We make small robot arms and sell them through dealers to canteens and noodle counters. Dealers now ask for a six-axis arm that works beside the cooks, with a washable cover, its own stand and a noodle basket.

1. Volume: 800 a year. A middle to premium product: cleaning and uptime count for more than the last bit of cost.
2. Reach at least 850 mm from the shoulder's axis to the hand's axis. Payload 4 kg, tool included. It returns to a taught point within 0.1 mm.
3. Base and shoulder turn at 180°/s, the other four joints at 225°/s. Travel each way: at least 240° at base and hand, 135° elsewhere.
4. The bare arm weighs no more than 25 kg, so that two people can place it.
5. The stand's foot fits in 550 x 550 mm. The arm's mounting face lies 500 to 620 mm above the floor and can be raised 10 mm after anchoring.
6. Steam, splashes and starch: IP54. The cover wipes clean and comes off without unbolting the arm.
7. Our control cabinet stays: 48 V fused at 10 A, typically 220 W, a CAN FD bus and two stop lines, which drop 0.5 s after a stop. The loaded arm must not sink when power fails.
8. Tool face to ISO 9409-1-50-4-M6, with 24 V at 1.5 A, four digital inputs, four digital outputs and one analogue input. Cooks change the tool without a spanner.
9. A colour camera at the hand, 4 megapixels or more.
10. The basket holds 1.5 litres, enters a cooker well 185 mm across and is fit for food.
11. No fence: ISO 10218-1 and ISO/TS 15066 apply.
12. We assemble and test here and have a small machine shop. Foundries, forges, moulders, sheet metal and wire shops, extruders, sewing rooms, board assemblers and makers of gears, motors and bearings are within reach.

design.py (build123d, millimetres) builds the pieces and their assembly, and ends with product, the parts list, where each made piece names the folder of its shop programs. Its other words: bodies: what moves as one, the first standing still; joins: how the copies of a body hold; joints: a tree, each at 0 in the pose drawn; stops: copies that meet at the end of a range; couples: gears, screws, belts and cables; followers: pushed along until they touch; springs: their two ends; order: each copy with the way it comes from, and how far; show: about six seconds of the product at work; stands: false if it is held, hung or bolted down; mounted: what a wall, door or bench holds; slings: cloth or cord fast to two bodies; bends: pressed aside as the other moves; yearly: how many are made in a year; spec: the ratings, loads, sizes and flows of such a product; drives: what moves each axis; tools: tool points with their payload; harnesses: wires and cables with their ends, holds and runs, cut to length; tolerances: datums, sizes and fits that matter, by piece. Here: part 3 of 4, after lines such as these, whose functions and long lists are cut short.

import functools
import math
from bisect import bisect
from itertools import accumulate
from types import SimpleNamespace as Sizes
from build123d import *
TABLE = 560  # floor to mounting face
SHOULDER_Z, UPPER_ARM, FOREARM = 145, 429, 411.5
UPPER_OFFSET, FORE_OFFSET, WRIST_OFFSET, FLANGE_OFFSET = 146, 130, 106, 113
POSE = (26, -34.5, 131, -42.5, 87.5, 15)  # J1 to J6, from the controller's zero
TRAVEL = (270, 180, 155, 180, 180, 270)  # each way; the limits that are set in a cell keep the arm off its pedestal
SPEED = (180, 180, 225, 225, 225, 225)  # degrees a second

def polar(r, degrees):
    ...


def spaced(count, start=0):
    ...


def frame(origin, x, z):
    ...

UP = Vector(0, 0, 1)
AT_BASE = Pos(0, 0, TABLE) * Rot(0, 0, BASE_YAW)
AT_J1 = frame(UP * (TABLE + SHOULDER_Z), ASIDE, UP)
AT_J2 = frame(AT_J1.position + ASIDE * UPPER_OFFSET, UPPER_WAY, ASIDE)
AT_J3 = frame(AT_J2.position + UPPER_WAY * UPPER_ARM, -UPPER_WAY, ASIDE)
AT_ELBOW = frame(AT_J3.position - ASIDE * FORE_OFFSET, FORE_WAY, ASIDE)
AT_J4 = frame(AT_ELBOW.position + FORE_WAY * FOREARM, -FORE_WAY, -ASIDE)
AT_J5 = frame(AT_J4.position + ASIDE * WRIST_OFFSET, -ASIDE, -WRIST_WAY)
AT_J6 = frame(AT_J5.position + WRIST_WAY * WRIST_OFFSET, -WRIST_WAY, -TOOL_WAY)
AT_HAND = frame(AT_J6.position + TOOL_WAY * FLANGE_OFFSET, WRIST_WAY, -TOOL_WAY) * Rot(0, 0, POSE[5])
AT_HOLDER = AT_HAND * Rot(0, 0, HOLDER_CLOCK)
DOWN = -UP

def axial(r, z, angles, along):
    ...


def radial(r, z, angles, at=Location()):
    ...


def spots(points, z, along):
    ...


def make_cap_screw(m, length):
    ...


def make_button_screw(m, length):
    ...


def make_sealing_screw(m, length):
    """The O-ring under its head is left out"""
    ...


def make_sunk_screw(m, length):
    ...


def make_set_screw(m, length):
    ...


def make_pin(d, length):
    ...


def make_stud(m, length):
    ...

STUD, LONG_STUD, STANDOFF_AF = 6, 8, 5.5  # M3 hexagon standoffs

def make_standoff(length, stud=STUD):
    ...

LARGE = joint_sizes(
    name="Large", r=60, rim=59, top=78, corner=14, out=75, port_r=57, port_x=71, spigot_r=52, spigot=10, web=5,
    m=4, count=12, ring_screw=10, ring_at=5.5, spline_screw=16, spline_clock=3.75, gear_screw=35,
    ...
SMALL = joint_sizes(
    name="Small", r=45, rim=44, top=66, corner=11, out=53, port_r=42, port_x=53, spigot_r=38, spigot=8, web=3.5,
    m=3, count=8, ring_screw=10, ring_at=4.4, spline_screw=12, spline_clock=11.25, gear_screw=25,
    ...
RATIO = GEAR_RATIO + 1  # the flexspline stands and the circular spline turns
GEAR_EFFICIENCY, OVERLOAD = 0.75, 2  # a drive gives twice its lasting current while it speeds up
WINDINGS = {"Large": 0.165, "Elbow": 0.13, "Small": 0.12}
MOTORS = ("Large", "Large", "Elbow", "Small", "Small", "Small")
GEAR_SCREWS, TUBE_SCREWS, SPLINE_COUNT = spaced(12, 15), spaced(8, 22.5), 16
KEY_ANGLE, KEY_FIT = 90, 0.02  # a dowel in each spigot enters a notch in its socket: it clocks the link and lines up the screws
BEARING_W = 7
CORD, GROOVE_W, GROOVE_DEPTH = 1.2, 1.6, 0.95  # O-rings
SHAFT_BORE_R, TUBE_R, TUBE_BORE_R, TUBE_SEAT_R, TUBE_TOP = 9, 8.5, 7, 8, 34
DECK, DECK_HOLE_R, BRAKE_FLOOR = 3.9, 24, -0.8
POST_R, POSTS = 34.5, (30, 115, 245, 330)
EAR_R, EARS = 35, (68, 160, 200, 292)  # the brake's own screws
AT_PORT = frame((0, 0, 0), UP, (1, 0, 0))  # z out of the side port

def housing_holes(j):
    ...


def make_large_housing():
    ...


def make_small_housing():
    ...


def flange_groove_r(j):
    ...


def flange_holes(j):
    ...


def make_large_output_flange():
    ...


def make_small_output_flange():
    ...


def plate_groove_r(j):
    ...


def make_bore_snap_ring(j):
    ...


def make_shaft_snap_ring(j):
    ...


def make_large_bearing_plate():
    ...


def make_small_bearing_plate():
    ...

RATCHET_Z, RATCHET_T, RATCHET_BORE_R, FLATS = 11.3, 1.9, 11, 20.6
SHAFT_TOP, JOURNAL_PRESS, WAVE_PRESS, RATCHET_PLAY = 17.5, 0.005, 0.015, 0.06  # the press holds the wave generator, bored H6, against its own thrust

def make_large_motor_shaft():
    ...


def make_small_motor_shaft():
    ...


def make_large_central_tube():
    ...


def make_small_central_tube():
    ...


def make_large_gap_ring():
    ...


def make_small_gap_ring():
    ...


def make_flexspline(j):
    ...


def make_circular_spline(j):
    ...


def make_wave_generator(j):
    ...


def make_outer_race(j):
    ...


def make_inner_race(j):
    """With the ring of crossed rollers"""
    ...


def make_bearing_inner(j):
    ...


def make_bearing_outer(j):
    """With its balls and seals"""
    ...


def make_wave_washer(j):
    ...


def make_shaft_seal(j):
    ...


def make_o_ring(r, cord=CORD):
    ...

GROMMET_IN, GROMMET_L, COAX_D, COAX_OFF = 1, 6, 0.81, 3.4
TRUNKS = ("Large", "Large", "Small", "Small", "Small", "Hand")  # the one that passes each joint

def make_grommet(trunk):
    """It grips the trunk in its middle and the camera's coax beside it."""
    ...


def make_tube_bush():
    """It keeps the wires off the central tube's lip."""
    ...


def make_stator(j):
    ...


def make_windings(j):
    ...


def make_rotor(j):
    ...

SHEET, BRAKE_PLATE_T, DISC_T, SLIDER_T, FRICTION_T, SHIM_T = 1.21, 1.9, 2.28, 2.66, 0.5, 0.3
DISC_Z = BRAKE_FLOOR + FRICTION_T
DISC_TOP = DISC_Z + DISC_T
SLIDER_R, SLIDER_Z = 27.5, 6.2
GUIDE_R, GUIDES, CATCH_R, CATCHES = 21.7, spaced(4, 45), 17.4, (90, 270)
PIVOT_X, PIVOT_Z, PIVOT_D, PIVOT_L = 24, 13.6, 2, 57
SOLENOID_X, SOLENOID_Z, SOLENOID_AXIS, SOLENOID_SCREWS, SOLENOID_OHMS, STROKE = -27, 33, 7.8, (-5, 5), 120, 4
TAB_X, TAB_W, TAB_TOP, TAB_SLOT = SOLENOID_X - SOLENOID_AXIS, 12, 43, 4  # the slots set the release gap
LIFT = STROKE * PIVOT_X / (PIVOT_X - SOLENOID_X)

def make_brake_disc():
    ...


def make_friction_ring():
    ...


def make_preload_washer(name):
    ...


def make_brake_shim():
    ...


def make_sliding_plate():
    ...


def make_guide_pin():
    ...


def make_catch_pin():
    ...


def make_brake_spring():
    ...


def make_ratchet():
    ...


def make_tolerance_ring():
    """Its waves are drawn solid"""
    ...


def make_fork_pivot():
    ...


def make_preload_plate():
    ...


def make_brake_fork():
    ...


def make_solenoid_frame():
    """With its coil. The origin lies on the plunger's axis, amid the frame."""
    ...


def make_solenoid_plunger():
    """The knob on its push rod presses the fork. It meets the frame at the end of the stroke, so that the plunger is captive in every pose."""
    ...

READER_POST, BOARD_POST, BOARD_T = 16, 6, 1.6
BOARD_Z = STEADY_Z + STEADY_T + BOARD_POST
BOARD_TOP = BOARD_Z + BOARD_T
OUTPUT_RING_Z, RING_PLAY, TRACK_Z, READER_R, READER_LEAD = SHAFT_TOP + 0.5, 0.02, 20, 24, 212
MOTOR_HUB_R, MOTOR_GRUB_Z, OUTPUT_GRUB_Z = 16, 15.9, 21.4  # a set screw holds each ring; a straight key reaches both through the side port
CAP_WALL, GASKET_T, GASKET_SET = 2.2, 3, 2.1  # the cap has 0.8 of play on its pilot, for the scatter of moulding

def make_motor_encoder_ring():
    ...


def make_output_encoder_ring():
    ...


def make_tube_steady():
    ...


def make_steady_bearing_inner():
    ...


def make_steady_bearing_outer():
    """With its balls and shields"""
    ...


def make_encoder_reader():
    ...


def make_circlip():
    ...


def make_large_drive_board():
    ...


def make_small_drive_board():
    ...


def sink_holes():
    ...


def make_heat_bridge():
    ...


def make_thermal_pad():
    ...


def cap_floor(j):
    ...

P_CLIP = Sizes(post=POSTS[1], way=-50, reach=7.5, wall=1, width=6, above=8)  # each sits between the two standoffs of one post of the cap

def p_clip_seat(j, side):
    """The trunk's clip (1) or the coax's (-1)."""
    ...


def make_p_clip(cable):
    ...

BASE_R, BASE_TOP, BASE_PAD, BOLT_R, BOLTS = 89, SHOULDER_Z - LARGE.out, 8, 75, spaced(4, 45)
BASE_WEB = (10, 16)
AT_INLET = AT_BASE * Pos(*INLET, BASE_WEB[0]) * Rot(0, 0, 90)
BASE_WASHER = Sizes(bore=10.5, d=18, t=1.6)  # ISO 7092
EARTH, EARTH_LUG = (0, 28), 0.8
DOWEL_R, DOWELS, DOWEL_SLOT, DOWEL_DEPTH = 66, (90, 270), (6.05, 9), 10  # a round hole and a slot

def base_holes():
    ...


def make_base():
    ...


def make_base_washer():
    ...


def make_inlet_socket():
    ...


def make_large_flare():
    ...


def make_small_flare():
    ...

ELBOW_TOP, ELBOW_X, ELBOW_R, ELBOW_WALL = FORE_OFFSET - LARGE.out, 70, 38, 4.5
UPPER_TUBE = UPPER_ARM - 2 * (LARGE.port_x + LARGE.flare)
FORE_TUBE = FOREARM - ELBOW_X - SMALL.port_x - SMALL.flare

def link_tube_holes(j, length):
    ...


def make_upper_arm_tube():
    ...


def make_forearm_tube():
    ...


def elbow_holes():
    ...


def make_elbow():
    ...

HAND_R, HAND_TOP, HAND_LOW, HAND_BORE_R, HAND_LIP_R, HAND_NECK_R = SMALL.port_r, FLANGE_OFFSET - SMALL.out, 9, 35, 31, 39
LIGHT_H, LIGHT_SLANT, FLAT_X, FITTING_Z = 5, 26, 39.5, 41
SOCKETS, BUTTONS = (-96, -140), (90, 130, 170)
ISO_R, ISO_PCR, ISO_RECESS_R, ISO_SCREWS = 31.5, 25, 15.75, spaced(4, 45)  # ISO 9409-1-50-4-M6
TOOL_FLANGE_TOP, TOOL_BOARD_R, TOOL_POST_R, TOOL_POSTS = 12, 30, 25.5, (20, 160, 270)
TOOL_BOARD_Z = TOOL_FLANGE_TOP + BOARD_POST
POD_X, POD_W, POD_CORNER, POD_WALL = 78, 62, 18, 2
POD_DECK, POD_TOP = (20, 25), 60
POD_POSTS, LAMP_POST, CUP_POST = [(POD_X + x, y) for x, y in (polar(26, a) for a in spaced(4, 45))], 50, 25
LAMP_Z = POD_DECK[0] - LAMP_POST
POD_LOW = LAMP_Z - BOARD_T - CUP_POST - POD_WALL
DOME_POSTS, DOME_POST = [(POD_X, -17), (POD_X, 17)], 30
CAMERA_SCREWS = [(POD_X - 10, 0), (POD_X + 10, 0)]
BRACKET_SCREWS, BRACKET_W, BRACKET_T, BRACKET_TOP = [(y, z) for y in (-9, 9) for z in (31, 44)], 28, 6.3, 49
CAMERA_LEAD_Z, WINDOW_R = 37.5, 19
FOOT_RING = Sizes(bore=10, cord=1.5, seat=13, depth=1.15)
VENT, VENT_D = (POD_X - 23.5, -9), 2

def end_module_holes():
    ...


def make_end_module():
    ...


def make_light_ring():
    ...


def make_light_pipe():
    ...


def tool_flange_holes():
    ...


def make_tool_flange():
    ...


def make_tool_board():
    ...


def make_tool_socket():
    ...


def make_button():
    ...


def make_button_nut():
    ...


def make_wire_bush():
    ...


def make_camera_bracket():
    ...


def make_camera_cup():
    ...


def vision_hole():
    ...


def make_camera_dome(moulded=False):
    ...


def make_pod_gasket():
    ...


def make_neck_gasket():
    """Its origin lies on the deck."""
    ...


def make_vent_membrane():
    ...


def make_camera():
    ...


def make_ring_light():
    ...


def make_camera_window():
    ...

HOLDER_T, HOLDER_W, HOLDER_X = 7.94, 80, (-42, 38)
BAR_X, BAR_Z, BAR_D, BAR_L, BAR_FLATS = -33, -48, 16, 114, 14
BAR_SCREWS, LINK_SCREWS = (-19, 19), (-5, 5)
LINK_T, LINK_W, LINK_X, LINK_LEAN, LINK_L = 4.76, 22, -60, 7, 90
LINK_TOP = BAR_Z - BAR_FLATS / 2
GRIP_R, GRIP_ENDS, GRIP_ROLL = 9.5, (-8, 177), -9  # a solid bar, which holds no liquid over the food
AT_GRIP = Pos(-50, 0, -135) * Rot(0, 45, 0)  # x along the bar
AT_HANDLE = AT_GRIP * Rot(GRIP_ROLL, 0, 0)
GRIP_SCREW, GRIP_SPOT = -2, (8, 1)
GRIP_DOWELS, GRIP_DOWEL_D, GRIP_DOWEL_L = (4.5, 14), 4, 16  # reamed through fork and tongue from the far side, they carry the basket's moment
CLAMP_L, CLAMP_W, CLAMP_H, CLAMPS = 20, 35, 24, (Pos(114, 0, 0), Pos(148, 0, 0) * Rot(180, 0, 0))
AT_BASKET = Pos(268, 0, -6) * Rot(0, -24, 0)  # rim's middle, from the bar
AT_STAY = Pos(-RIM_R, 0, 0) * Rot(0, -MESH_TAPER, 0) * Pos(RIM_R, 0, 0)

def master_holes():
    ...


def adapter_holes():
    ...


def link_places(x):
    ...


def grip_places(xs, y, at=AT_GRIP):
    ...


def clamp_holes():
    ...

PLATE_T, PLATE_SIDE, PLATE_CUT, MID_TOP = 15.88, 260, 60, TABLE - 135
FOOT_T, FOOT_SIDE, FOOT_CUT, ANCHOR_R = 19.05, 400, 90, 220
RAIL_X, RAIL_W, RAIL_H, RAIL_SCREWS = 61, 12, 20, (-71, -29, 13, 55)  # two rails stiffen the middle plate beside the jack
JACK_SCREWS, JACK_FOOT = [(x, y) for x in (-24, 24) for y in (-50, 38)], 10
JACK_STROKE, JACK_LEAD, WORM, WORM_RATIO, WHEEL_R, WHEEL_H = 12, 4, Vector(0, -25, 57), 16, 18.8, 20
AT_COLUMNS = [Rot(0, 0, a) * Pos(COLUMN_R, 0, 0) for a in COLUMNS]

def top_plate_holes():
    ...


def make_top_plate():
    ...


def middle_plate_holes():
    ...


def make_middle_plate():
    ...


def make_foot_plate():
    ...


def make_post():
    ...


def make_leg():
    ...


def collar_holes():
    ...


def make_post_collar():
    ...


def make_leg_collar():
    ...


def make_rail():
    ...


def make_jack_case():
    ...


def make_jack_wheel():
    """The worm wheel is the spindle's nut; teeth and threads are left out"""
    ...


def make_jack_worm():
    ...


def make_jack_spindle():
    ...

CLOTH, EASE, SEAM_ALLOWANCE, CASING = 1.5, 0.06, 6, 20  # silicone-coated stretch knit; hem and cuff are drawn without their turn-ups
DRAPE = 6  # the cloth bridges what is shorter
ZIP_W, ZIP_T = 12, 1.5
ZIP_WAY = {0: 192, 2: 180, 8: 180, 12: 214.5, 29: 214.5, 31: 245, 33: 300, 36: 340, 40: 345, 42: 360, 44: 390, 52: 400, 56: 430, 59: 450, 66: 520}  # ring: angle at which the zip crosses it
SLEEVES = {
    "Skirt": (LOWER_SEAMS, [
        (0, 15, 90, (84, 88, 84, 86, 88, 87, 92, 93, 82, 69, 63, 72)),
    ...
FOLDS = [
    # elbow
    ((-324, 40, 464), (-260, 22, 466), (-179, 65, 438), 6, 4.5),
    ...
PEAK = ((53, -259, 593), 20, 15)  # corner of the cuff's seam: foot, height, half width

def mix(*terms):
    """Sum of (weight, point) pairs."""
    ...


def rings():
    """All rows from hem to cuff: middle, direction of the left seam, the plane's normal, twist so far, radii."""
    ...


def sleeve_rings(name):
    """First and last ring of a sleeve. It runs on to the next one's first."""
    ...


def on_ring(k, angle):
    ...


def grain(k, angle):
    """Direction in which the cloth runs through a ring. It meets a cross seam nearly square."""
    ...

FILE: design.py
def taut(k, s, angle):
    """The cloth without folds, the share s of the way from ring k to the next."""
    p, q = on_ring(k, angle), on_ring(k + 1, angle)
    run = math.dist(p, q) * s * (1 - s)
    return mix(((1 + 2 * s) * (1 - s) ** 2, p), (s * s * (3 - 2 * s), q), (run * (1 - s), grain(k, angle)), (-run * s, grain(k + 1, angle)))


@functools.cache
def crests():
    """Each fold as a plane through its crest that stands across the cloth, with the bow of the crest out of it."""
    out = []
    for start, middle, end, height, width in FOLDS:
        a, m, b = Vector(start), Vector(middle), Vector(end)
        k, angle = min(((k, g) for k in range(len(rings())) for g in range(0, 360, 10)), key=lambda c: math.dist(on_ring(*c), middle))
        normal = (Vector(on_ring(k, angle + 10)) - Vector(on_ring(k, angle - 10))).cross(Vector(grain(k, angle)))
        along = (b - a).normalized()
        across = normal.cross(along).normalized()
        out.append((start, middle, tuple(along), tuple(across), (b - a).length, (m - a).dot(across), max((m - a).length, (m - b).length), height, width))
    return out


@functools.cache
def crooks():
    """The inner corners of the sleeves, where the cloth is drawn smooth."""
    out = []
    for name, (_, rows) in SLEEVES.items():
        first = sleeve_rings(name)[0]
        out += [on_ring(first + k + 1, rings()[first][3] + 180 * (b[2] < a[2])) for k, (a, b) in enumerate(zip(rows, rows[1:])) if a[2] != b[2]]
    return out


def fold_height(p):
    total = 0
    for start, middle, along, across, length, bow, reach, height, width in crests():
        if (beyond := (math.dist(p, middle) - reach) / (4 * width)) < 1:
            s, off = (sum((p[k] - start[k]) * way[k] for k in range(3)) for way in (along, across))
            off -= 4 * bow * s / length * (1 - s / length)
            taper = max(1 - ((s - length / 2) / (length / 2 + 3 * width)) ** 4, 0) * (1 - max(beyond, 0) ** 2)
            total += height * taper**2 / (1 + (off / width) ** 2 / 2) ** 2
    return total * (1 - math.exp(-((min(math.dist(p, c) for c in crooks()) / 45) ** 3)))


def warp(first, last, angle, counts):
    """Points along one thread from ring to ring, counts of them in each span, eased where the rings crowd, and how the folds lift each."""
    spans = [math.dist(on_ring(k, angle), on_ring(k + 1, angle)) for k in range(first, last)]
    ends = [0, *accumulate(spans)]
    run = [a + h * n / count for a, h, count in zip(ends, spans, counts) for n in range(count)] + ends[-1:]
    for _ in range(8):
        run = [run[0], *((a + b + c) / 3 for a, b, c in zip(run, run[1:], run[2:])), run[-1]]
    place = lambda x: (first + (k := min(max(bisect(ends, x), 1), len(spans)) - 1), (x - ends[k]) / spans[k])

    def carried_on(x):
        end = min(max(x, 0), ends[-1])
        return taut(*place(x), angle) if x == end else mix((2, taut(*place(end), angle)), (-1, taut(*place(2 * end - x), angle)))

    points, lifts, reach = [], [], min(DRAPE, ends[-1] / 2)
    for x in run:
        k, s = place(x)
        p = mix(*(((4 - abs(n)) / 16, carried_on(x + reach * n / 3)) for n in range(-3, 4)))
        middle = mix((1 - s, rings()[k][0]), (s, rings()[k + 1][0]))
        peak = PEAK[1] * max(1 / (1 + (math.dist(p, PEAK[0]) / PEAK[2]) ** 2) ** 2 - 0.01, 0)
        tucked = min(len(rings()) - 1 - k - s, 1) ** 2  # the cuff lies flat
        lift = (tucked * fold_height(p) + peak) / math.dist(p, middle)
        points.append(Vector(p) + UP * TABLE)
        lifts.append(mix((lift, p), (-lift, middle)))
    return points, lifts


def softened(lines):
    """The lines evened out between their ends, and read the other way across."""
    return zip(*([line[0], *(mix((0.25, a), (0.5, b), (0.25, c)) for a, b, c in zip(line, line[1:], line[2:])), line[-1]] for line in lines))


def on_thread(points, run, x):
    k = min(max(bisect(run, x), 1), len(run) - 1)
    return points[k] + (points[k] - points[k - 1]) * ((x - run[k]) / (run[k] - run[k - 1]))


def row_counts(name):
    """Rows of the cloth's grid from each ring of a sleeve to the next."""
    return [max(math.ceil(max(math.dist(on_ring(k, a), on_ring(k + 1, a)) for a in spaced(36)) / 4.5), 3) for k in range(*sleeve_rings(name))]


@functools.cache
def cloth_grids(name, side):
    """Outer and inner face of a sleeve's upper (0) or lower (1) half, in the sleeve's plane."""
    plane, (first, last), counts = SLEEVES[name][0], sleeve_rings(name), row_counts(name)
    angles = [rings()[first][3] + 180 * side + 3 * n for n in range(61)]
    origin, ways = plane.origin, (plane.x_dir, plane.y_dir, plane.z_dir)
    threads, lifts = zip(*(warp(first, last, a, counts) for a in angles))
    outer = [[Vector(*map((p + lift - origin).dot, ways)) for p, lift in zip(*pair)] for pair in zip(threads, softened(softened(lifts)))]
    headings = [(outer[-1][end] - outer[0][end]).cross(UP).normalized() for end in (0, -1)]
    inner = []
    for j, line in enumerate(outer):
        left, right = outer[max(j - 1, 0)], outer[min(j + 1, len(outer) - 1)]
        run = [0, *accumulate((b - a).length for a, b in zip(line, line[1:]))]
        along = [(on_thread(line, run, x + CLOTH / 2) - on_thread(line, run, x - CLOTH / 2)).normalized() for x in run]
        under = [t.cross(b - a).normalized() * CLOTH for t, a, b in zip(along, left, right)]
        for end, heading in zip((0, -1), headings):  # cut square at the cross seams
            past, fade = under[end].dot(heading) / along[end].dot(heading), min(DRAPE, (line[0] - line[-1]).length)
            under = [v - t * past * max(1 - (p - line[end]).length / fade, 0) ** 2 for p, t, v in zip(line, along, under)]
        seam = max(1 - min(j, len(outer) - 1 - j) / 3, 0) ** 2  # and at the long ones
        inner.append([p + v - UP * (v.Z * seam) for p, v in zip(line, under)])
    return [[list(row) for row in zip(*face)] for face in (outer, inner)]


def cloth_face(grid):
    """A cubic face through every point of the grid. One that tapers much is spread from its narrow end."""
    if (grid[0][0] - grid[0][-1]).length > 1.5 * (grid[-1][0] - grid[-1][-1]).length:
        grid = [row[::-1] for row in grid[::-1]]
    ring = grid[:8][-1]
    middle = (ring[0] + ring[-1]) / 2
    return Face.make_surface_from_array_of_points([[p - middle for p in row] for row in grid], tol=0, min_deg=3, max_deg=3).translate(middle)


def panel(name, side):
    outer, inner = map(cloth_face, cloth_grids(name, side))
    cut_edges = [Face.make_surface_from_curves(a, b) for a, b in zip(outer.edges(), inner.edges())]
    with BuildPart() as cloth:
        add(Solid(Shell([outer, inner, *cut_edges])), clean=False)
    return cloth.part


def zip_angle(ring):
    marks = list(ZIP_WAY)
    a, b = marks[(k := min(bisect(marks, ring), len(marks) - 1)) - 1], marks[k]
    return ZIP_WAY[a] + (ZIP_WAY[b] - ZIP_WAY[a]) * (ring - a) / (b - a)


def zipper(name):
    """The length of the zip that lies on one sleeve. The cloth is slit beneath it once it is sewn on; slit, teeth and slider are left out"""
    first, last = sleeve_rings(name)
    rows = [k + n / count for k, count in enumerate(row_counts(name), first) for n in range(count)] + [last]
    hoops = ([a[:-1] + b for a, b in zip(*halves)] for halves in zip(cloth_grids(name, 0), cloth_grids(name, 1)))
    stitches = []
    for ring, *faces in zip(rows, *hoops):
        column, share = divmod(round(zip_angle(ring) - rings()[first][3], 3) % 360 / 3, 1)
        top, under = (hoop[int(column)] * (1 - share) + hoop[int(column) + 1] * share for hoop in faces)
        if ring == last and (top - stitches[-1][0]).length <= 3:
            stitches.pop()
        if not stitches or (top - stitches[-1][0]).length > 3:
            stitches.append((top, top - under))
    sections = []
    for k, (p, _) in enumerate(stitches):
        near = stitches[max(k - 2, 0) : k + 3]
        along = near[-1][0] - near[0][0]
        across = sum((normal for _, normal in near), Vector()).cross(along).normalized()
        out = along.cross(across).normalized()
        sections.append([p + across * w * ZIP_W / 2 + out * h for w, h in ((-1, -0.1), (1, -0.1), (0.7, ZIP_T), (-0.7, ZIP_T))])
    rails = [Edge.make_spline(list(points), parameters=list(range(len(points)))) for points in zip(*sections)]
    sides = [Face.make_surface_from_curves(a, b) for a, b in zip(rails, rails[1:] + rails[:1])]
    with BuildPart() as tape:
        add(Solid(Shell([*sides, *(Face(Wire.make_polygon(sections[k])) for k in (0, -1))])), clean=False)
    return tape.part


def make_skirt_panel_a():
    return panel("Skirt", 0)


def make_skirt_panel_b():
    return panel("Skirt", 1)


def make_shoulder_panel_a():
    return panel("Shoulder", 0)


def make_shoulder_panel_b():
    return panel("Shoulder", 1)


def make_upper_arm_panel_a():
    return panel("Upper arm", 0)


def make_upper_arm_panel_b():
    return panel("Upper arm", 1)


def make_elbow_panel_a():
    return panel("Elbow", 0)


def make_elbow_panel_b():
    return panel("Elbow", 1)


def make_forearm_panel_a():
    return panel("Forearm", 0)


def make_forearm_panel_b():
    return panel("Forearm", 1)


def make_wrist_panel_a():
    return panel("Wrist", 0)


def make_wrist_panel_b():
    return panel("Wrist", 1)


def make_cuff_panel_a():
    return panel("Cuff", 0)


def make_cuff_panel_b():
    return panel("Cuff", 1)


# ---------------------------------------------------------------- where each copy sits, and the order of assembly
LINKS = ("base", "shoulder", "upper arm", "forearm", "wrist 1", "wrist 2", "hand")
COPIES, BODIES, JOINS = {}, {body: [] for body in ("pedestal", *LINKS)}, []
JOINTS, COUPLES, FOLLOWERS, STOPS, SPRINGS, DRIVES, SLINGS = ([] for _ in range(7))
THREADED, HOLDS = {}, {}
FLIP = Rot(180, 0, 0)
SEALING_SCREW = "Sealing screw M3x8, nylon patch"


def fit(piece, body, *places):
    """Gives a body copies of a piece, and returns their names."""
    known = COPIES.setdefault(piece, [])
    names = [f"{piece}-{len(known) + k + 1}" for k in range(len(places))]
    known.extend(places)
    BODIES.setdefault(body, []).extend(names)
    return names


def join(copies, onto, how):
    JOINS.extend([copy, onto[0], how] for copy in copies)
    return copies


def point(at, x, y, z):
    return [round(c, 3) for c in Plane(at).from_local_coords((x, y, z))]


def way(at, x, y, z):
    return [round(c, 6) for c in Plane(at).from_local_coords((x, y, z)) - at.position]


def put(copies, come_from=None, travel=150):
    return {"put": copies, "from": come_from, "travel": travel} if come_from else {"put": copies}


def group(name, steps, come_from, travel=150):
    return [{"group": name, "steps": steps}, put(["@" + name], come_from, travel)]


def mouths(at, places, sunk_by=0):
    """A frame in each hole, z out of it."""
    return [at * Plane(origin=mouth + along * sunk_by, z_dir=-along).location for mouth, along in places]


def screw_in(piece, body, at, places, sunk_by=0, travel=60):
    """The steps that put a fastener into each hole: one step for those that go the same way."""
    if piece.startswith(("Cap screw", "Button screw", "Sunk screw", "Set screw")):
        piece += ", thread lock"
    seats = mouths(at, places, sunk_by)
    ways = [way(seat, 0, 0, 1) for seat in seats]
    names = fit(piece, body, *seats)
    return [put(names, ways[0], travel)] if all(math.dist(w, ways[0]) < 0.001 for w in ways) else [put([n], w, 16) for n, w in zip(names, ways)]


def port(j, at, beyond=0):
    return at * AT_PORT * Pos(0, 0, j.port_x + beyond)


def key_step(j, body, onto, at, r, z):
    """Presses the dowel into a spigot, until it lies just under the outer radius r of the socket."""
    seat, = mouths(at, radial(r, z, [KEY_ANGLE]), j.key_l + 0.2)
    return put(join(fit(f"Dowel {j.key_d}x{j.key_l}", body, seat), onto, "press"), way(seat, 0, 0, 1), 16)

def brake_steps(motor, name, body, at):
    up, down = way(at, 0, 0, 1), way(at, 0, 0, -1)
    slip, catch, lever, core = (f"{name} {part}" for part in ("slip", "catch", "fork", "plunger"))
    disc, preload = fit("Brake disc", slip, at), fit("Preload plate", body, at)
    lining, washer = join(fit("Friction ring", slip, at * Pos(0, 0, BRAKE_FLOOR)), disc, "glue"), fit(motor + " preload washer", body, at * Pos(0, 0, DISC_TOP))
    slider, fork = fit("Sliding plate", catch, at), fit("Brake fork", lever, at)
    guides = join(fit("Guide pin", slip, *(at * Pos(*polar(GUIDE_R, a), DISC_Z) for a in GUIDES)), disc, "press")
    catches = join(fit("Catch pin", catch, *(at * Pos(*polar(CATCH_R, a), SLIDER_Z) for a in CATCHES)), slider, "press")
    springs = fit("Brake spring", slip, *(at * Pos(*polar(GUIDE_R, a), DISC_TOP) for a in GUIDES))
    pivot = join(fit("Fork pivot", body, at * frame((PIVOT_X, -PIVOT_L / 2, PIVOT_Z), UP, (0, 1, 0))), preload, "glue")
    yoke, plunger = (fit(piece, on, at * Pos(SOLENOID_X, 0, SOLENOID_Z)) for piece, on in (("Solenoid frame", body), ("Solenoid plunger", core)))
    JOINTS.extend([
        # The coil holds the plunger only while it is live; without current the springs close the brake
        {"name": core, "type": "slide", "on": body, "moves": core, "at": point(at, SOLENOID_X, 0, SOLENOID_Z), "axis": up, "range": [0, STROKE], "holds_by": yoke + plunger},
        {"name": lever, "type": "hinge", "on": body, "moves": lever, "at": point(at, PIVOT_X, 0, PIVOT_Z), "axis": way(at, 0, 1, 0), "range": [0, round(math.degrees(LIFT / PIVOT_X), 1)]},
        {"name": slip, "type": "hinge", "on": body, "moves": slip, "at": point(at, 0, 0, DISC_Z), "axis": up, "holds_by": washer + disc},
        {"name": catch, "type": "slide", "on": slip, "moves": catch, "at": point(at, 0, 0, SLIDER_Z), "axis": up, "range": [0, LIFT]}])
    FOLLOWERS.extend([{"joint": lever, "between": fork + plunger, "toward": 1}, {"joint": catch, "between": slider + fork, "toward": 1}])
    STOPS.append({"joint": catch, "at": LIFT, "between": slider + guides[:1]})
    SPRINGS.extend({"copy": copy, "from": [slip, point(at, *polar(GUIDE_R, a), DISC_TOP)], "to": [catch, point(at, *polar(GUIDE_R, a), SLIDER_Z)]} for copy, a in zip(springs, GUIDES))
    return group(name + " brake", [
        put(disc), put(lining, down), put(washer, up), put(fit("Brake shim", body, at), up), put(preload, up), put(springs, up),
        *group(name + " catch plate", [put(slider), put(catches, down)], up), put(guides, up), put(fork, up), put(pivot, way(at, 0, 1, 0)), put(yoke + plunger, up),
        *screw_in("Cap screw M2x3", body, at, [(Vector(TAB_X - BRAKE_PLATE_T, 0, SOLENOID_Z + dz), Vector(1, 0, 0)) for dz in SOLENOID_SCREWS])], up)


def joint_module(n, j, at, out):
    """Joint n: its housing stands at at, its output side at out. Returns the steps that build it aside."""
    name, size, motor = f"J{n}", j.name + " ", MOTORS[n - 1]
    body, output = (LINKS[n], LINKS[n - 1]) if n < 3 else (LINKS[n - 1], LINKS[n])  # J1 and J2 stand on their outputs
    rotor, up, down = name + " rotor", way(at, 0, 0, 1), way(at, 0, 0, -1)
    axis, zero = down if n in (2, 3) else up, POSE[n - 1]
    JOINTS.extend([
        {"name": name, "type": "hinge", "on": LINKS[n - 1], "moves": LINKS[n], "at": point(at, 0, 0, j.race + j.race_h / 2), "axis": axis, "range": [-TRAVEL[n - 1] - zero, TRAVEL[n - 1] - zero]},
        {"name": rotor, "type": "hinge", "on": body, "moves": rotor, "at": point(at, 0, 0, j.rear_bearing + BEARING_W / 2), "axis": axis}])
    case, plate, shaft, flange = fit(size + "housing", body, at), fit(size + "bearing plate", body, at), fit(size + "motor shaft", rotor, at), fit(size + "output flange", output, out)
    stator, magnets = join(fit(motor + " stator", body, at), case, "glue"), join(fit(motor + " rotor", rotor, at), shaft, "glue")
    wave, flexspline = join(fit(size + "wave generator", rotor, at), shaft, "press"), fit(size + "flexspline", body, at)
    spline = fit(size + "circular spline", output, out)
    gear = wave + flexspline + spline + fit(size + "outer race", body, at) + fit(size + "inner race", output, out)
    rear, front = (join(fit(size + "bearing inner ring", rotor, at * Pos(0, 0, z)), shaft, "press") + fit(size + "bearing outer ring", on, at * Pos(0, 0, z))
                   for on, z in ((body, j.rear_bearing), (output, j.front_bearing)))
    tube = join(fit(size + "central tube", output, out), flange, "glue")
    steady, ring = fit("Tube steady", body, at), fit("Output encoder ring", output, at)
    ring_bearing = join(fit("Steady bearing inner ring", output, at), ring, "press") + join(fit("Steady bearing outer ring", body, at), steady, "press")
    COUPLES.append({"follows": rotor, "drive": name, "ratio": -RATIO if n < 3 else RATIO, "between": wave + (flexspline if n < 3 else spline), "unit": True})
    peak = min(j.peak, math.floor(OVERLOAD * j.amps * WINDINGS[motor] * RATIO * GEAR_EFFICIENCY))
    DRIVES.append({"joint": name, "by": stator + magnets, "rated": j.rated, "peak": peak, "speed": SPEED[n - 1], "brake": True})

    def posts(length, z, kind="", angles=POSTS):
        return put(fit(f"Standoff M3x{length}{kind}, thread lock", body, *(at * Rot(0, 0, a) * Pos(POST_R, 0, z) * Rot(0, 0, 30) for a in angles)), up)

    cooling = [put(sink := fit("Heat bridge", body, at), up), *screw_in("Cap screw M3x10", body, at, sink_holes().places),
               put(join(fit("Thermal pad", body, at), sink, "glue"), up)] if j is LARGE else []  # the pad is self-adhesive
    steps = [
        put(case), put(stator + fit(motor + " windings", body, at), down),
        *group(name + " gear", [
            put(shaft), put(limiter := join(fit("Tolerance ring", rotor, at), shaft, "press"), up),
            put(rear, up), put(fit(size + "shaft snap ring", rotor, at), up), put(plate, up), put(fit(size + "bore snap ring", body, at), down),
            put(join(fit(size + "shaft seal", body, at * Pos(0, 0, j.seat - 4)), plate, "press"), up), put(magnets, up),
            put(fit(size + "plate O-ring", body, at * Pos(0, 0, j.plate + GROOVE_DEPTH / 2)), down), put(gear, down), put(front, down)], down),
        *screw_in(f"Cap screw M{j.m}x{j.gear_screw}", body, at, axial(j.gear_pcr, j.race, GEAR_SCREWS, UP)),
        *brake_steps(motor, name, body, at), *screw_in("Cap screw M3x8", body, at, axial(EAR_R, DECK + BRAKE_PLATE_T, EARS, DOWN)),
        # The output end is still open: the shaft stands on an anvil, and no bearing takes the force that presses the ratchet on.
        put(join(fit("Ratchet", rotor, at), limiter, "press"), up), put(fit("Circlip", rotor, at), up),
        *group(name + " output", [
            put(flange), key_step(j, output, flange, out, j.port_r, -j.out - j.key_at), put(tube, up),
            put(fit(size + "wave washer", output, out * Pos(0, 0, j.face + j.web)), up),
            put(fit(size + "flange O-ring", output, out * Pos(0, 0, j.spline - GROOVE_DEPTH / 2)), up)], down),
        *screw_in(f"Cap screw M{j.m}x{j.spline_screw}", output, out, flange_holes(j).spline.places, flange_holes(j).spline.bore[1]),
        put(join(fit(size + "gap ring", body, at), case, "press"), down),  # stretched over its seat
        put(fit("Motor encoder ring", rotor, at), up), *screw_in("Set screw M2x4", rotor, at, radial(RATCHET_BORE_R - RATCHET_PLAY + 4, MOTOR_GRUB_Z, [0]), travel=8),
        put(ring, up), *screw_in("Set screw M2x2", output, at, radial(TUBE_SEAT_R - RING_PLAY + 2, OUTPUT_GRUB_Z, [0]), travel=8),
        posts(READER_POST, DECK + BRAKE_PLATE_T, ", long stud"), put(fit("Encoder reader", body, at), up), *group(name + " steady", [put(steady), put(ring_bearing, up)], up), *cooling,
        posts(BOARD_POST, BOARD_Z - BOARD_POST, ", long stud"), put(fit(size + "drive board", body, at * Pos(0, 0, BOARD_Z)), up),
        posts(j.cap_post, BOARD_TOP, angles=POSTS[::3]), posts(j.cap_post - P_CLIP.above - 2 * P_CLIP.wall, BOARD_TOP, angles=POSTS[1:3])]
    THREADED[n] = steps[-1]["put"][0]  # trunk and coax go through the tube now; then the split bush, the clips and the split grommet close round them
    HOLDS[n] = Sizes(trunk=fit(TRUNKS[n - 1] + " P-clip", body, at * p_clip_seat(j, 1)), coax=fit("Coax P-clip", body, at * p_clip_seat(j, -1)),
                     grommet=fit(TRUNKS[n - 1] + " grommet", output, seat := out * Pos(0, 0, j.face + GROMMET_IN)), grommet_at=seat)
    return [*steps, put(join(fit("Tube bush", output, out * Pos(0, 0, TUBE_TOP)), tube, "press"), up, 8), put(HOLDS[n].trunk + HOLDS[n].coax, up),
            posts(P_CLIP.above, cap_floor(j) - P_CLIP.above, angles=POSTS[1:3]), put(join(HOLDS[n].grommet, tube, "press"), down)]


def cap_steps(j, body, at):
    up, lid = way(at, 0, 0, 1), fit(j.name + " cap", body, at)
    gasket = join(fit(j.name + " cap gasket", body, at * Pos(0, 0, j.rim + GASKET_SET - GASKET_T)), lid, "glue")  # self-adhesive
    return [*group(lid[0] + " with gasket", [put(lid), put(gasket, way(at, 0, 0, -1))], up, 40),
            *screw_in(SEALING_SCREW, body, at, axial(POST_R, cap_floor(j) + 2, POSTS, DOWN), travel=30)]


def ring_steps(j, body, at, holes):
    return screw_in(f"Sunk screw M{j.m}x{j.ring_screw}", body, at, holes.ring.places)


def pedestal_steps():
    body, deck, up, down = "pedestal", LINKS[0], [0, 0, 1], [0, 0, -1]
    at_foot, at_middle = Pos(0, 0, FOOT_T), Pos(0, 0, MID_TOP)
    legs, posts = fit("Leg", body, *(at_foot * c for c in AT_COLUMNS)), fit("Post", body, *(at_middle * c for c in AT_COLUMNS))

    def collars(piece, body, z, hanging, columns=()):
        """The steps that screw three collars to a plate, and those that draw them shut."""
        places = [c * Pos(0, 0, z) * Rot(180 * hanging, 0, 0) for c in AT_COLUMNS]
        names, holes = fit(piece, body, *places), collar_holes()
        JOINS.extend([collar, column, "clamp"] for collar, column in zip(names, columns))
        return ([put(names, down if hanging else up), *(step for at in places for step in screw_in("Cap screw M6x35, stainless", body, at, holes.screws.places))],
                [step for at in places for step in screw_in("Cap screw M5x30, stainless", body, at, holes.head.places, holes.head.bore[1])])

    low, middle = collars("Leg collar", body, FOOT_T, False, legs), collars("Leg collar", body, MID_TOP - PLATE_T, True, legs)
    high = collars("Post collar", deck, TABLE - PLATE_T, True)
    rail_screws, head_screws = middle_plate_holes()[1], top_plate_holes()[2]
    case, worm, spindle = fit("Jack case", body, at_middle), fit("Jack worm", "jack worm", at_middle), fit("Jack spindle", deck, at_middle)
    wheel = fit("Jack wheel", "jack wheel", at_middle)
    JOINTS.extend([
        {"name": "jack wheel", "type": "hinge", "on": body, "moves": "jack wheel", "at": point(at_middle, 0, 0, WORM.Z), "axis": up},
        {"name": "height", "type": "slide", "on": body, "moves": deck, "at": [0, 0, TABLE - PLATE_T], "axis": up, "range": [0, JACK_STROKE], "holds_by": ["Post collar-1", posts[0]]},
        {"name": "jack worm", "type": "hinge", "on": body, "moves": "jack worm", "at": point(at_middle, *WORM), "axis": [1, 0, 0]}])
    COUPLES.extend([{"follows": "jack wheel", "drive": "height", "ratio": -360 / JACK_LEAD, "between": wheel + spindle, "unit": True},
                    {"follows": "jack worm", "drive": "jack wheel", "ratio": WORM_RATIO, "between": worm + wheel, "unit": True}])
    return [
        put(fit("Foot plate", body, at_foot)), *low[0], put(legs, up), *low[1],
        put(fit("Stud M12x60, thread lock", body, *(Pos(0, 0, MID_TOP - PLATE_T / 2 + 30) * c for c in AT_COLUMNS)), up),
        *group("middle deck", [
            put(fit("Middle plate", body, at_middle)), *middle[0], put(fit("Rail", body, *(Pos(x, 0, MID_TOP - PLATE_T) for x in (-RAIL_X, RAIL_X))), down),
            *screw_in("Cap screw M6x20, stainless", body, at_middle, rail_screws.places, rail_screws.bore[1]),
            put(case + worm + wheel + spindle, up), *screw_in("Cap screw M6x20, stainless", body, at_middle, spots(JACK_SCREWS, JACK_FOOT, DOWN))], up),
        *middle[1], put(posts, up),
        *group("top deck", [put(top := fit("Top plate", deck, Pos(0, 0, TABLE))), *high[0]], up),
        *screw_in("Cap screw M6x20, stainless", deck, Pos(0, 0, TABLE), head_screws.places, head_screws.bore[1]), *high[1],
        put(join(fit("Dowel 6x20", deck, *(AT_BASE * Pos(*polar(DOWEL_R, a), -12) for a in DOWELS)), top, "press"), up)]


def tube_steps(j, body, at, length, far):
    """The screws at the near or the far end of a link tube."""
    return screw_in(f"Sunk screw M{j.m}x{j.tube_screw}", body, at, link_tube_holes(j, length).places[8 * far : 8 * far + 8])


def flare_steps(j, body, at, come_from):
    flare = fit(j.name + " flare", body, at)
    keys = [key_step(j, body, flare, at, r, z) for r, z in ((j.port_r, -j.key_at), (j.tube_r, j.flare + j.key_at))]
    return group(flare[0] + " with dowels", [put(flare), *keys], come_from)


def arm_steps():
    up = [0, 0, 1]
    at_upper, at_fore = port(LARGE, AT_J2, LARGE.flare), AT_ELBOW * AT_PORT * Pos(0, 0, ELBOW_X)
    large, small = housing_holes(LARGE), housing_holes(SMALL)
    along_upper, along_fore = way(at_upper, 0, 0, 1), way(at_fore, 0, 0, 1)
    return [
        *group("base", [put(fit("Base", LINKS[0], AT_BASE)), put(fit("Inlet socket", LINKS[0], AT_INLET), way(AT_INLET, 0, 0, -1)),
                        *screw_in("Button screw M4x6, stainless", LINKS[0], AT_BASE, spots([EARTH], BASE_WEB[1] + EARTH_LUG, DOWN))], up),
        put(fit("Washer M10", LINKS[0], *mouths(AT_BASE, bolts := axial(BOLT_R, BASE_PAD, BOLTS, DOWN))), up),
        *screw_in("Cap screw M10x25, stainless", LINKS[0], AT_BASE, bolts, -BASE_WASHER.t),
        *group("J1", joint_module(1, LARGE, AT_J1, AT_BASE * Pos(0, 0, SHOULDER_Z)), up), *ring_steps(LARGE, LINKS[0], AT_BASE, base_holes()),
        *group("J2", joint_module(2, LARGE, AT_J2, port(LARGE, AT_J1, LARGE.out)), way(AT_J2, 0, 0, 1)), *ring_steps(LARGE, LINKS[1], AT_J1, large),
        *flare_steps(LARGE, LINKS[2], port(LARGE, AT_J2), along_upper), *ring_steps(LARGE, LINKS[2], AT_J2, large),
        put(fit("Upper arm tube", LINKS[2], at_upper), along_upper), *tube_steps(LARGE, LINKS[2], at_upper, UPPER_TUBE, False),
        *flare_steps(LARGE, LINKS[2], port(LARGE, AT_J3), along_upper), *tube_steps(LARGE, LINKS[2], at_upper, UPPER_TUBE, True),
        *group("J3", joint_module(3, LARGE, AT_J3, AT_ELBOW * Pos(0, 0, FORE_OFFSET)), along_upper), *ring_steps(LARGE, LINKS[2], AT_J3, large),
        *group("Elbow-1 with dowels", [put(elbow := fit("Elbow", LINKS[3], AT_ELBOW)), key_step(SMALL, LINKS[3], elbow, at_fore, SMALL.tube_r, SMALL.key_at)], way(AT_J3, 0, 0, -1)),
        *ring_steps(LARGE, LINKS[3], AT_ELBOW, elbow_holes()),
        put(fit("Forearm tube", LINKS[3], at_fore), along_fore), *tube_steps(SMALL, LINKS[3], at_fore, FORE_TUBE, False),
        *flare_steps(SMALL, LINKS[3], port(SMALL, AT_J4), along_fore), *tube_steps(SMALL, LINKS[3], at_fore, FORE_TUBE, True),
        *group("J4", joint_module(4, SMALL, AT_J4, port(SMALL, AT_J5, SMALL.out)), along_fore), *ring_steps(SMALL, LINKS[3], AT_J4, small),
        *group("J5", joint_module(5, SMALL, AT_J5, port(SMALL, AT_J6, SMALL.out)), way(AT_J4, 0, 0, -1), 40), *ring_steps(SMALL, LINKS[4], AT_J5, small),
        *group("J6", joint_module(6, SMALL, AT_J6, AT_HAND * Pos(0, 0, FLANGE_OFFSET)), way(AT_J5, 0, 0, -1), 40), *ring_steps(SMALL, LINKS[5], AT_J6, small)]


def hand_steps():
    body, at, holes = LINKS[6], AT_HAND, end_module_holes()
    up, down = way(at, 0, 0, 1), way(at, 0, 0, -1)
    module, bracket, cup, vision = fit("End module", body, at), fit("Camera bracket", body, at), fit("Camera cup", body, at), vision_hole()

    def bush(onto, x, z, out):
        return put(join(fit("Wire bush", body, at * frame((x, 0, z), (0, 1, 0), out)), onto, "press"), way(at, *out), 12)

    def gasket(piece, place, come_from=None):  # self-adhesive
        return put(join(fit(piece, body, at * place), bracket, "glue"), come_from or way(at * place, 0, 0, 1), 30)

    def posts(length, points, z, hanging=False):
        return put(fit(f"Standoff M3x{length}, thread lock", body, *(at * Pos(x, y, z) * Rot(180 * hanging, 0, 0) for x, y in points)), down if hanging else up, 60)

    return [
        *group("end module", [
            put(module), bush(module, HAND_BORE_R - 0.5, CAMERA_LEAD_Z, (-1, 0, 0)),
            *(put(join(fit("Light pipe", body, seat), module, "glue"), way(seat, 0, 0, 1), 12) for seat in mouths(at, holes.light.places, 1.7)),
            *screw_in("Tool socket", body, at, holes.fittings.places[: len(SOCKETS)], holes.fittings.bore[1]),
            *screw_in("Button", body, at, holes.fittings.places[len(SOCKETS) :], holes.fittings.bore[1])], down),
        *ring_steps(SMALL, body, at, holes),
        *group("camera bracket", [
            put(bracket), put(fit("Bracket O-ring", body, at * frame((FLAT_X + FOOT_RING.depth / 2, 0, CAMERA_LEAD_Z), UP, (1, 0, 0))), way(at, -1, 0, 0)),
            gasket("Pod gasket", Pos(POD_X, 0, POD_DECK[0]) * FLIP), gasket("Pod gasket", Pos(POD_X, 0, POD_DECK[1])),
            gasket("Neck gasket", frame((FLAT_X + BRACKET_T, 0, POD_DECK[1]), (0, 1, 0), (1, 0, 0)), up)], way(at, 1, 0, 0)),
        *screw_in("Sunk screw M4x12", body, at, holes.bracket.places, -BRACKET_T),
        bush(bracket, FLAT_X + BRACKET_T, CAMERA_LEAD_Z, (1, 0, 0)), bush(bracket, POD_X - 22, POD_DECK[1], (0, 0, 1)),
        put(fit("Camera", body, at * Pos(POD_X, 0, POD_DECK[0])), down), *screw_in("Cap screw M3x10", body, at, spots(CAMERA_SCREWS, POD_DECK[1], DOWN)),
        posts(LAMP_POST, POD_POSTS, POD_DECK[0], True), put(fit("Ring light", body, at * Pos(POD_X, 0, LAMP_Z)), down), posts(CUP_POST, POD_POSTS, LAMP_Z - BOARD_T, True),
        posts(DOME_POST, DOME_POSTS, POD_DECK[1]), put(join(fit("Light ring", body, at), module, "glue"), down),
        *group("tool flange", [
            put(fit("Tool flange", body, at)), posts(BOARD_POST, [polar(TOOL_POST_R, a) for a in TOOL_POSTS], TOOL_FLANGE_TOP), put(fit("Tool board", body, at * Pos(0, 0, TOOL_BOARD_Z)), up),
            *screw_in("Button screw M3x6", body, at, axial(TOOL_POST_R, TOOL_BOARD_Z + BOARD_T, TOOL_POSTS, DOWN))], down),
        *screw_in("Cap screw M3x8", body, at, tool_flange_holes().screws.places, tool_flange_holes().screws.bore[1]),
        *group("camera cup", [put(cup), put(join(fit("Camera window", body, at * Pos(POD_X, 0, POD_LOW + POD_WALL)), cup, "glue"), up),
                              put(join(fit("Vent membrane", body, at * Pos(*VENT, POD_LOW + POD_WALL)), cup, "glue"), up)], down),
        *screw_in(SEALING_SCREW, body, at, spots(POD_POSTS, POD_LOW, UP)),
        *group("camera dome", [put(fit("Camera dome", body, at)), *screw_in("Button", body, at, vision.places, vision.bore[1]),
                               put(fit("Button nut", body, mouths(at, vision.places, POD_WALL + 0.38)[0] * FLIP), way(at, 0, 1, 0), 10)], up, 60),
        *screw_in(SEALING_SCREW, body, at, spots(DOME_POSTS, POD_DECK[1] + DOME_POST + POD_WALL, DOWN)),
        put(fit("Hood", body, at), down)]  # it is stretched over pod and hand, not pushed straight on


def tool_steps():
    body, at = LINKS[6], AT_HOLDER
    down, grip, handle = way(at, 0, 0, -1), at * AT_GRIP, at * AT_HANDLE
    basket, along = handle * AT_BASKET, way(grip, 1, 0, 0)
    master, bar, rim = fit("Changer master", body, AT_HAND), fit("Holder bar", body, grip * AT_PORT), fit("Basket rim", body, basket)
    clamps = [handle * place for place in CLAMPS]
    return [
        put(master, down), put(join(fit("Dowel 6x20", body, AT_HAND * Pos(ISO_PCR, 0, -13.5)), master, "press"), down),
        *screw_in("Button screw M6x10, stainless", body, AT_HAND, master_holes().screws.places, master_holes().screws.bore[1]),
        *group("holder", [
            put(fit("Changer adapter", body, at)), put(fit("Holder plate", body, at), down), *screw_in("Cap screw M5x16, stainless", body, at, adapter_holes().screws.places, -HOLDER_T),
            put(fit("Spacer block", body, at), down), put(fit("Cross bar", body, at), down),
            *screw_in("Cap screw M4x30, stainless", body, at, spots([(BAR_X, y) for y in BAR_SCREWS], LINK_TOP, UP)),
            put(fit("Drop link", body, at), down), *screw_in("Cap screw M4x35, stainless", body, at, spots([(BAR_X, y) for y in LINK_SCREWS], LINK_TOP - LINK_T, UP)),
            put(fit("Tube lug", body, at), along), *screw_in("Cap screw M4x10, stainless", body, at, link_places(-LINK_T)),
            put(bar, along), *screw_in("Button screw M4x12, stainless", body, at, grip_places([GRIP_SCREW], -GRIP_R), GRIP_SPOT[1]),
            put(join(fit("Dowel 4x16, stainless", body, *mouths(at, grip_places(GRIP_DOWELS, GRIP_R), GRIP_DOWEL_L)), bar, "press"), way(grip, 0, 1, 0), 20),
            *group("basket", [
                put(rim), put(stay := join(fit("Handle plate", body, basket * AT_STAY), rim, "weld"), way(basket, 1, 0, 0), 30),
                put(join(fit("Basket handle", body, handle), stay, "weld"), way(basket, 1, 0, 0), 10), put(join(fit("Basket mesh", body, basket), rim, "weld"), way(basket, 0, 0, -1)),
                *(put(join(fit("Basket rib", body, basket * Rot(0, 0, a)), rim, "weld"), way(basket, 0, 0, -1)) for a in spaced(2, 45))], along),
            *(step for clamp in clamps for step in (
                put(fit("Handle clamp", body, clamp), way(clamp, 0, 0, 1), 40),
                *screw_in("Cap screw M3x12, stainless", body, clamp, clamp_holes()[0].places, travel=30),
                *screw_in("Button screw M4x6, stainless", body, clamp, clamp_holes()[1].places, -1.5)))], down),
        *screw_in("Lock knob", body, at, adapter_holes().knob.places, -2.5)]


def jacket_steps():
    """Each sleeve rides on a link, and is drawn along by its neighbour over the joint that it covers."""
    cloth, zips, before = [], [], ()
    for links, (name, (plane, _)) in zip(((1,), (1, 2), (2, 1), (2, 3), (3, 4), (4, 5), (5,)), SLEEVES.items()):
        bodies = [LINKS[k] for k in links]
        halves = [fit(f"{name} panel {side}", bodies[0], plane.location)[0] for side in "ab"]
        JOINS.extend([a, b, "sew"] for a, b in [halves, *zip(halves, before)])
        zips += join(fit(name + " zip", bodies[0], plane.location), halves[name in ("Shoulder", "Cuff") :], "sew")
        SLINGS.extend([copy, *bodies] for copy in halves + zips[-1:] if bodies[1:])
        cloth += (before := halves)
    # The jacket is sewn first, laid round the arm and zipped shut, not put on panel by panel
    return [{"put": [copy], "in_place": "opened"} for copy in cloth + zips]


MODULES = [(LARGE, LINKS[1], AT_J1), (LARGE, LINKS[2], AT_J2), (LARGE, LINKS[2], AT_J3), (SMALL, LINKS[3], AT_J4), (SMALL, LINKS[4], AT_J5), (SMALL, LINKS[5], AT_J6)]
ORDER = [*pedestal_steps(), *arm_steps(), *hand_steps(), *(step for module in MODULES for step in cap_steps(*module)), *jacket_steps(), *tool_steps()]


def copies(name, piece):
    return [place * piece for place in COPIES[name]]


if __name__ == "__main__":
    assembly = Compound(children=[
        *copies("Leg", make_leg()),  # Leg
        *copies("Post", make_post()),  # Post
        *copies("Leg collar", make_leg_collar()),  # Leg collar
        *copies("Cap screw M6x35, stainless, thread lock", make_cap_screw(6, 35)),  # Cap screw M6x35, stainless, thread lock
        *copies("Cap screw M5x30, stainless, thread lock", make_cap_screw(5, 30)),  # Cap screw M5x30, stainless, thread lock
        *copies("Post collar", make_post_collar()),  # Post collar
        *copies("Foot plate", make_foot_plate()),  # Foot plate
        *copies("Stud M12x60, thread lock", make_stud(12, 60)),  # Stud M12x60, thread lock
        *copies("Middle plate", make_middle_plate()),  # Middle plate
        *copies("Rail", make_rail()),  # Rail
        *copies("Cap screw M6x20, stainless, thread lock", make_cap_screw(6, 20)),  # Cap screw M6x20, stainless, thread lock
        *copies("Jack case", make_jack_case()),  # Jack case
        *copies("Jack worm", make_jack_worm()),  # Jack worm
        *copies("Jack wheel", make_jack_wheel()),  # Jack wheel
        *copies("Jack spindle", make_jack_spindle()),  # Jack spindle
        *copies("Top plate", make_top_plate()),  # Top plate
        *copies("Dowel 6x20", make_pin(6, 20)),  # Dowel 6x20
        *copies("Dowel 4x10", make_pin(4, 10)),  # Dowel 4x10
        *copies("Dowel 3x8", make_pin(3, 8)),  # Dowel 3x8
        *copies("Dowel 4x16, stainless", make_pin(GRIP_DOWEL_D, GRIP_DOWEL_L)),  # Dowel 4x16, stainless
        *copies("Base", make_base()),  # Base
        *copies("Inlet socket", make_inlet_socket()),  # Inlet socket
        *copies("Washer M10", make_base_washer()),  # Washer M10
        *copies("Cap screw M10x25, stainless, thread lock", make_cap_screw(10, 25)),  # Cap screw M10x25, stainless, thread lock
        *copies("Large housing", make_large_housing()),  # Large housing
        *copies("Large bearing plate", make_large_bearing_plate()),  # Large bearing plate
        *copies("Large motor shaft", make_large_motor_shaft()),  # Large motor shaft
        *copies("Large output flange", make_large_output_flange()),  # Large output flange
        *copies("Large stator", make_stator(LARGE)),  # Large stator
        *copies("Large rotor", make_rotor(LARGE)),  # Large rotor
        *copies("Large wave generator", make_wave_generator(LARGE)),  # Large wave generator
        *copies("Large flexspline", make_flexspline(LARGE)),  # Large flexspline
        *copies("Large circular spline", make_circular_spline(LARGE)),  # Large circular spline
        *copies("Large outer race", make_outer_race(LARGE)),  # Large outer race
        *copies("Large inner race", make_inner_race(LARGE)),  # Large inner race
        *copies("Large bearing inner ring", make_bearing_inner(LARGE)),  # Large bearing inner ring
        *copies("Large bearing outer ring", make_bearing_outer(LARGE)),  # Large bearing outer ring
        *copies("Large central tube", make_large_central_tube()),  # Large central tube
        *copies("Large windings", make_windings(LARGE)),  # Large windings
        *copies("Elbow stator", make_stator(LARGE)),  # Elbow stator
        *copies("Elbow rotor", make_rotor(LARGE)),  # Elbow rotor
        *copies("Elbow windings", make_windings(LARGE)),  # Elbow windings
        *copies("Large shaft seal", make_shaft_seal(LARGE)),  # Large shaft seal
        *copies("Large shaft snap ring", make_shaft_snap_ring(LARGE)),  # Large shaft snap ring
        *copies("Large bore snap ring", make_bore_snap_ring(LARGE)),  # Large bore snap ring
        *copies("Large plate O-ring", make_o_ring(plate_groove_r(LARGE))),  # Large plate O-ring
        *copies("Cap screw M4x35, thread lock", make_cap_screw(4, 35)),  # Cap screw M4x35, thread lock
        *copies("Large wave washer", make_wave_washer(LARGE)),  # Large wave washer
        *copies("Large flange O-ring", make_o_ring(flange_groove_r(LARGE))),  # Large flange O-ring
        *copies("Cap screw M4x16, thread lock", make_cap_screw(4, 16)),  # Cap screw M4x16, thread lock
        *copies("Large grommet", make_grommet("Large")),  # Large grommet
        *copies("Tube bush", make_tube_bush()),  # Tube bush
        *copies("Large gap ring", make_large_gap_ring()),  # Large gap ring
        *copies("Tube steady", make_tube_steady()),  # Tube steady
        *copies("Steady bearing inner ring", make_steady_bearing_inner()),  # Steady bearing inner ring
        *copies("Steady bearing outer ring", make_steady_bearing_outer()),  # Steady bearing outer ring
        *copies("Brake disc", make_brake_disc()),  # Brake disc
        *copies("Preload plate", make_preload_plate()),  # Preload plate
        *copies("Friction ring", make_friction_ring()),  # Friction ring
        *copies("Large preload washer", make_preload_washer("Large")),  # Large preload washer
        *copies("Elbow preload washer", make_preload_washer("Elbow")),  # Elbow preload washer
        *copies("Brake shim", make_brake_shim()),  # Brake shim
        *copies("Sliding plate", make_sliding_plate()),  # Sliding plate
        *copies("Brake fork", make_brake_fork()),  # Brake fork
        *copies("Guide pin", make_guide_pin()),  # Guide pin
        *copies("Catch pin", make_catch_pin()),  # Catch pin
        *copies("Brake spring", make_brake_spring()),  # Brake spring
        *copies("Fork pivot", make_fork_pivot()),  # Fork pivot
        *copies("Solenoid frame", make_solenoid_frame()),  # Solenoid frame
        *copies("Solenoid plunger", make_solenoid_plunger()),  # Solenoid plunger
        *copies("Cap screw M2x3, thread lock", make_cap_screw(2, 3)),  # Cap screw M2x3, thread lock
        *copies("Ratchet", make_ratchet()),  # Ratchet
        *copies("Tolerance ring", make_tolerance_ring()),  # Tolerance ring
        *copies("Heat bridge", make_heat_bridge()),  # Heat bridge
        *copies("Thermal pad", make_thermal_pad()),  # Thermal pad
        *copies("Circlip", make_circlip()),  # Circlip
        *copies("Motor encoder ring", make_motor_encoder_ring()),  # Motor encoder ring
        *copies("Output encoder ring", make_output_encoder_ring()),  # Output encoder ring
        *copies("Set screw M2x4, thread lock", make_set_screw(2, 4)),  # Set screw M2x4, thread lock
        *copies("Set screw M2x2, thread lock", make_set_screw(2, 2)),  # Set screw M2x2, thread lock
        *copies("Standoff M3x16, long stud, thread lock", make_standoff(16, LONG_STUD)),  # Standoff M3x16, long stud, thread lock
        *copies("Encoder reader", make_encoder_reader()),  # Encoder reader
        *copies("Standoff M3x6, thread lock", make_standoff(6)),  # Standoff M3x6, thread lock

        *copies("Standoff M3x6, long stud, thread lock", make_standoff(6, LONG_STUD)),  # Standoff M3x6, long stud, thread lock
        *copies("Large drive board", make_large_drive_board()),  # Large drive board
        *copies("Standoff M3x35, thread lock", make_standoff(35)),  # Standoff M3x35, thread lock
        *copies("Standoff M3x15, thread lock", make_standoff(15)),  # Standoff M3x15, thread lock
        *copies("Standoff M3x8, thread lock", make_standoff(8)),  # Standoff M3x8, thread lock
        *copies("Large P-clip", make_p_clip("Large")),  # Large P-clip
        *copies("Small P-clip", make_p_clip("Small")),  # Small P-clip
        *copies("Hand P-clip", make_p_clip("Hand")),  # Hand P-clip
        *copies("Coax P-clip", make_p_clip("Coax")),  # Coax P-clip
        *copies("Sunk screw M4x10, thread lock", make_sunk_screw(4, 10)),  # Sunk screw M4x10, thread lock
        *copies("Large flare", make_large_flare()),  # Large flare
        *copies("Upper arm tube", make_upper_arm_tube()),  # Upper arm tube
        *copies("Elbow", make_elbow()),  # Elbow
        *copies("Forearm tube", make_forearm_tube()),  # Forearm tube
        *copies("Sunk screw M3x8, thread lock", make_sunk_screw(3, 8)),  # Sunk screw M3x8, thread lock
        *copies("Small flare", make_small_flare()),  # Small flare
        *copies("Small housing", make_small_housing()),  # Small housing
        *copies("Small bearing plate", make_small_bearing_plate()),  # Small bearing plate
        *copies("Small motor shaft", make_small_motor_shaft()),  # Small motor shaft
        *copies("Small output flange", make_small_output_flange()),  # Small output flange
        *copies("Small stator", make_stator(SMALL)),  # Small stator
        *copies("Small rotor", make_rotor(SMALL)),  # Small rotor
        *copies("Small wave generator", make_wave_generator(SMALL)),  # Small wave generator
        *copies("Small flexspline", make_flexspline(SMALL)),  # Small flexspline
        *copies("Small circular spline", make_circular_spline(SMALL)),  # Small circular spline
        *copies("Small outer race", make_outer_race(SMALL)),  # Small outer race
        *copies("Small inner race", make_inner_race(SMALL)),  # Small inner race
        *copies("Small bearing inner ring", make_bearing_inner(SMALL)),  # Small bearing inner ring
        *copies("Small bearing outer ring", make_bearing_outer(SMALL)),  # Small bearing outer ring
        *copies("Small central tube", make_small_central_tube()),  # Small central tube
        *copies("Small windings", make_windings(SMALL)),  # Small windings
        *copies("Small shaft seal", make_shaft_seal(SMALL)),  # Small shaft seal
        *copies("Small shaft snap ring", make_shaft_snap_ring(SMALL)),  # Small shaft snap ring
        *copies("Small bore snap ring", make_bore_snap_ring(SMALL)),  # Small bore snap ring
        *copies("Small plate O-ring", make_o_ring(plate_groove_r(SMALL))),  # Small plate O-ring
        *copies("Cap screw M3x25, thread lock", make_cap_screw(3, 25)),  # Cap screw M3x25, thread lock
        *copies("Small wave washer", make_wave_washer(SMALL)),  # Small wave washer
        *copies("Small flange O-ring", make_o_ring(flange_groove_r(SMALL))),  # Small flange O-ring
        *copies("Cap screw M3x12, thread lock", make_cap_screw(3, 12)),  # Cap screw M3x12, thread lock
        *copies("Small grommet", make_grommet("Small")),  # Small grommet
        *copies("Hand grommet", make_grommet("Hand")),  # Hand grommet
        *copies("Small gap ring", make_small_gap_ring()),  # Small gap ring
        *copies("Small preload washer", make_preload_washer("Small")),  # Small preload washer
        *copies("Small drive board", make_small_drive_board()),  # Small drive board
        *copies("Standoff M3x30, thread lock", make_standoff(30)),  # Standoff M3x30, thread lock
        *copies("Sunk screw M3x10, thread lock", make_sunk_screw(3, 10)),  # Sunk screw M3x10, thread lock
        *copies("End module", make_end_module()),  # End module
        *copies("Camera bracket", make_camera_bracket()),  # Camera bracket
        *copies("Camera cup", make_camera_cup()),  # Camera cup
        *copies("Wire bush", make_wire_bush()),  # Wire bush
        *copies("Light pipe", make_light_pipe()),  # Light pipe
        *copies("Tool socket", make_tool_socket()),  # Tool socket
        *copies("Button", make_button()),  # Button
        *copies("Sunk screw M4x12, thread lock", make_sunk_screw(4, 12)),  # Sunk screw M4x12, thread lock
        *copies("Camera", make_camera()),  # Camera
        *copies("Cap screw M3x10, thread lock", make_cap_screw(3, 10)),  # Cap screw M3x10, thread lock
        *copies("Standoff M3x50, thread lock", make_standoff(50)),  # Standoff M3x50, thread lock
        *copies("Ring light", make_ring_light()),  # Ring light
        *copies("Standoff M3x25, thread lock", make_standoff(25)),  # Standoff M3x25, thread lock
        *copies("Light ring", make_light_ring()),  # Light ring
        *copies("Tool flange", make_tool_flange()),  # Tool flange
        *copies("Tool board", make_tool_board()),  # Tool board
        *copies("Button screw M3x6, thread lock", make_button_screw(3, 6)),  # Button screw M3x6, thread lock
        *copies("Cap screw M3x8, thread lock", make_cap_screw(3, 8)),  # Cap screw M3x8, thread lock
        *copies("Camera window", make_camera_window()),  # Camera window
        *copies("Vent membrane", make_vent_membrane()),  # Vent membrane
        *copies("Pod gasket", make_pod_gasket()),  # Pod gasket
        *copies("Neck gasket", make_neck_gasket()),  # Neck gasket
        *copies("Bracket O-ring", make_o_ring((FOOT_RING.bore + FOOT_RING.cord) / 2, FOOT_RING.cord)),  # Bracket O-ring
        *copies("Sealing screw M3x8, nylon patch", make_sealing_screw(3, 8)),  # Sealing screw M3x8, nylon patch
        *copies("Camera dome", make_camera_dome()),  # Camera dome
        *copies("Button nut", make_button_nut()),  # Button nut
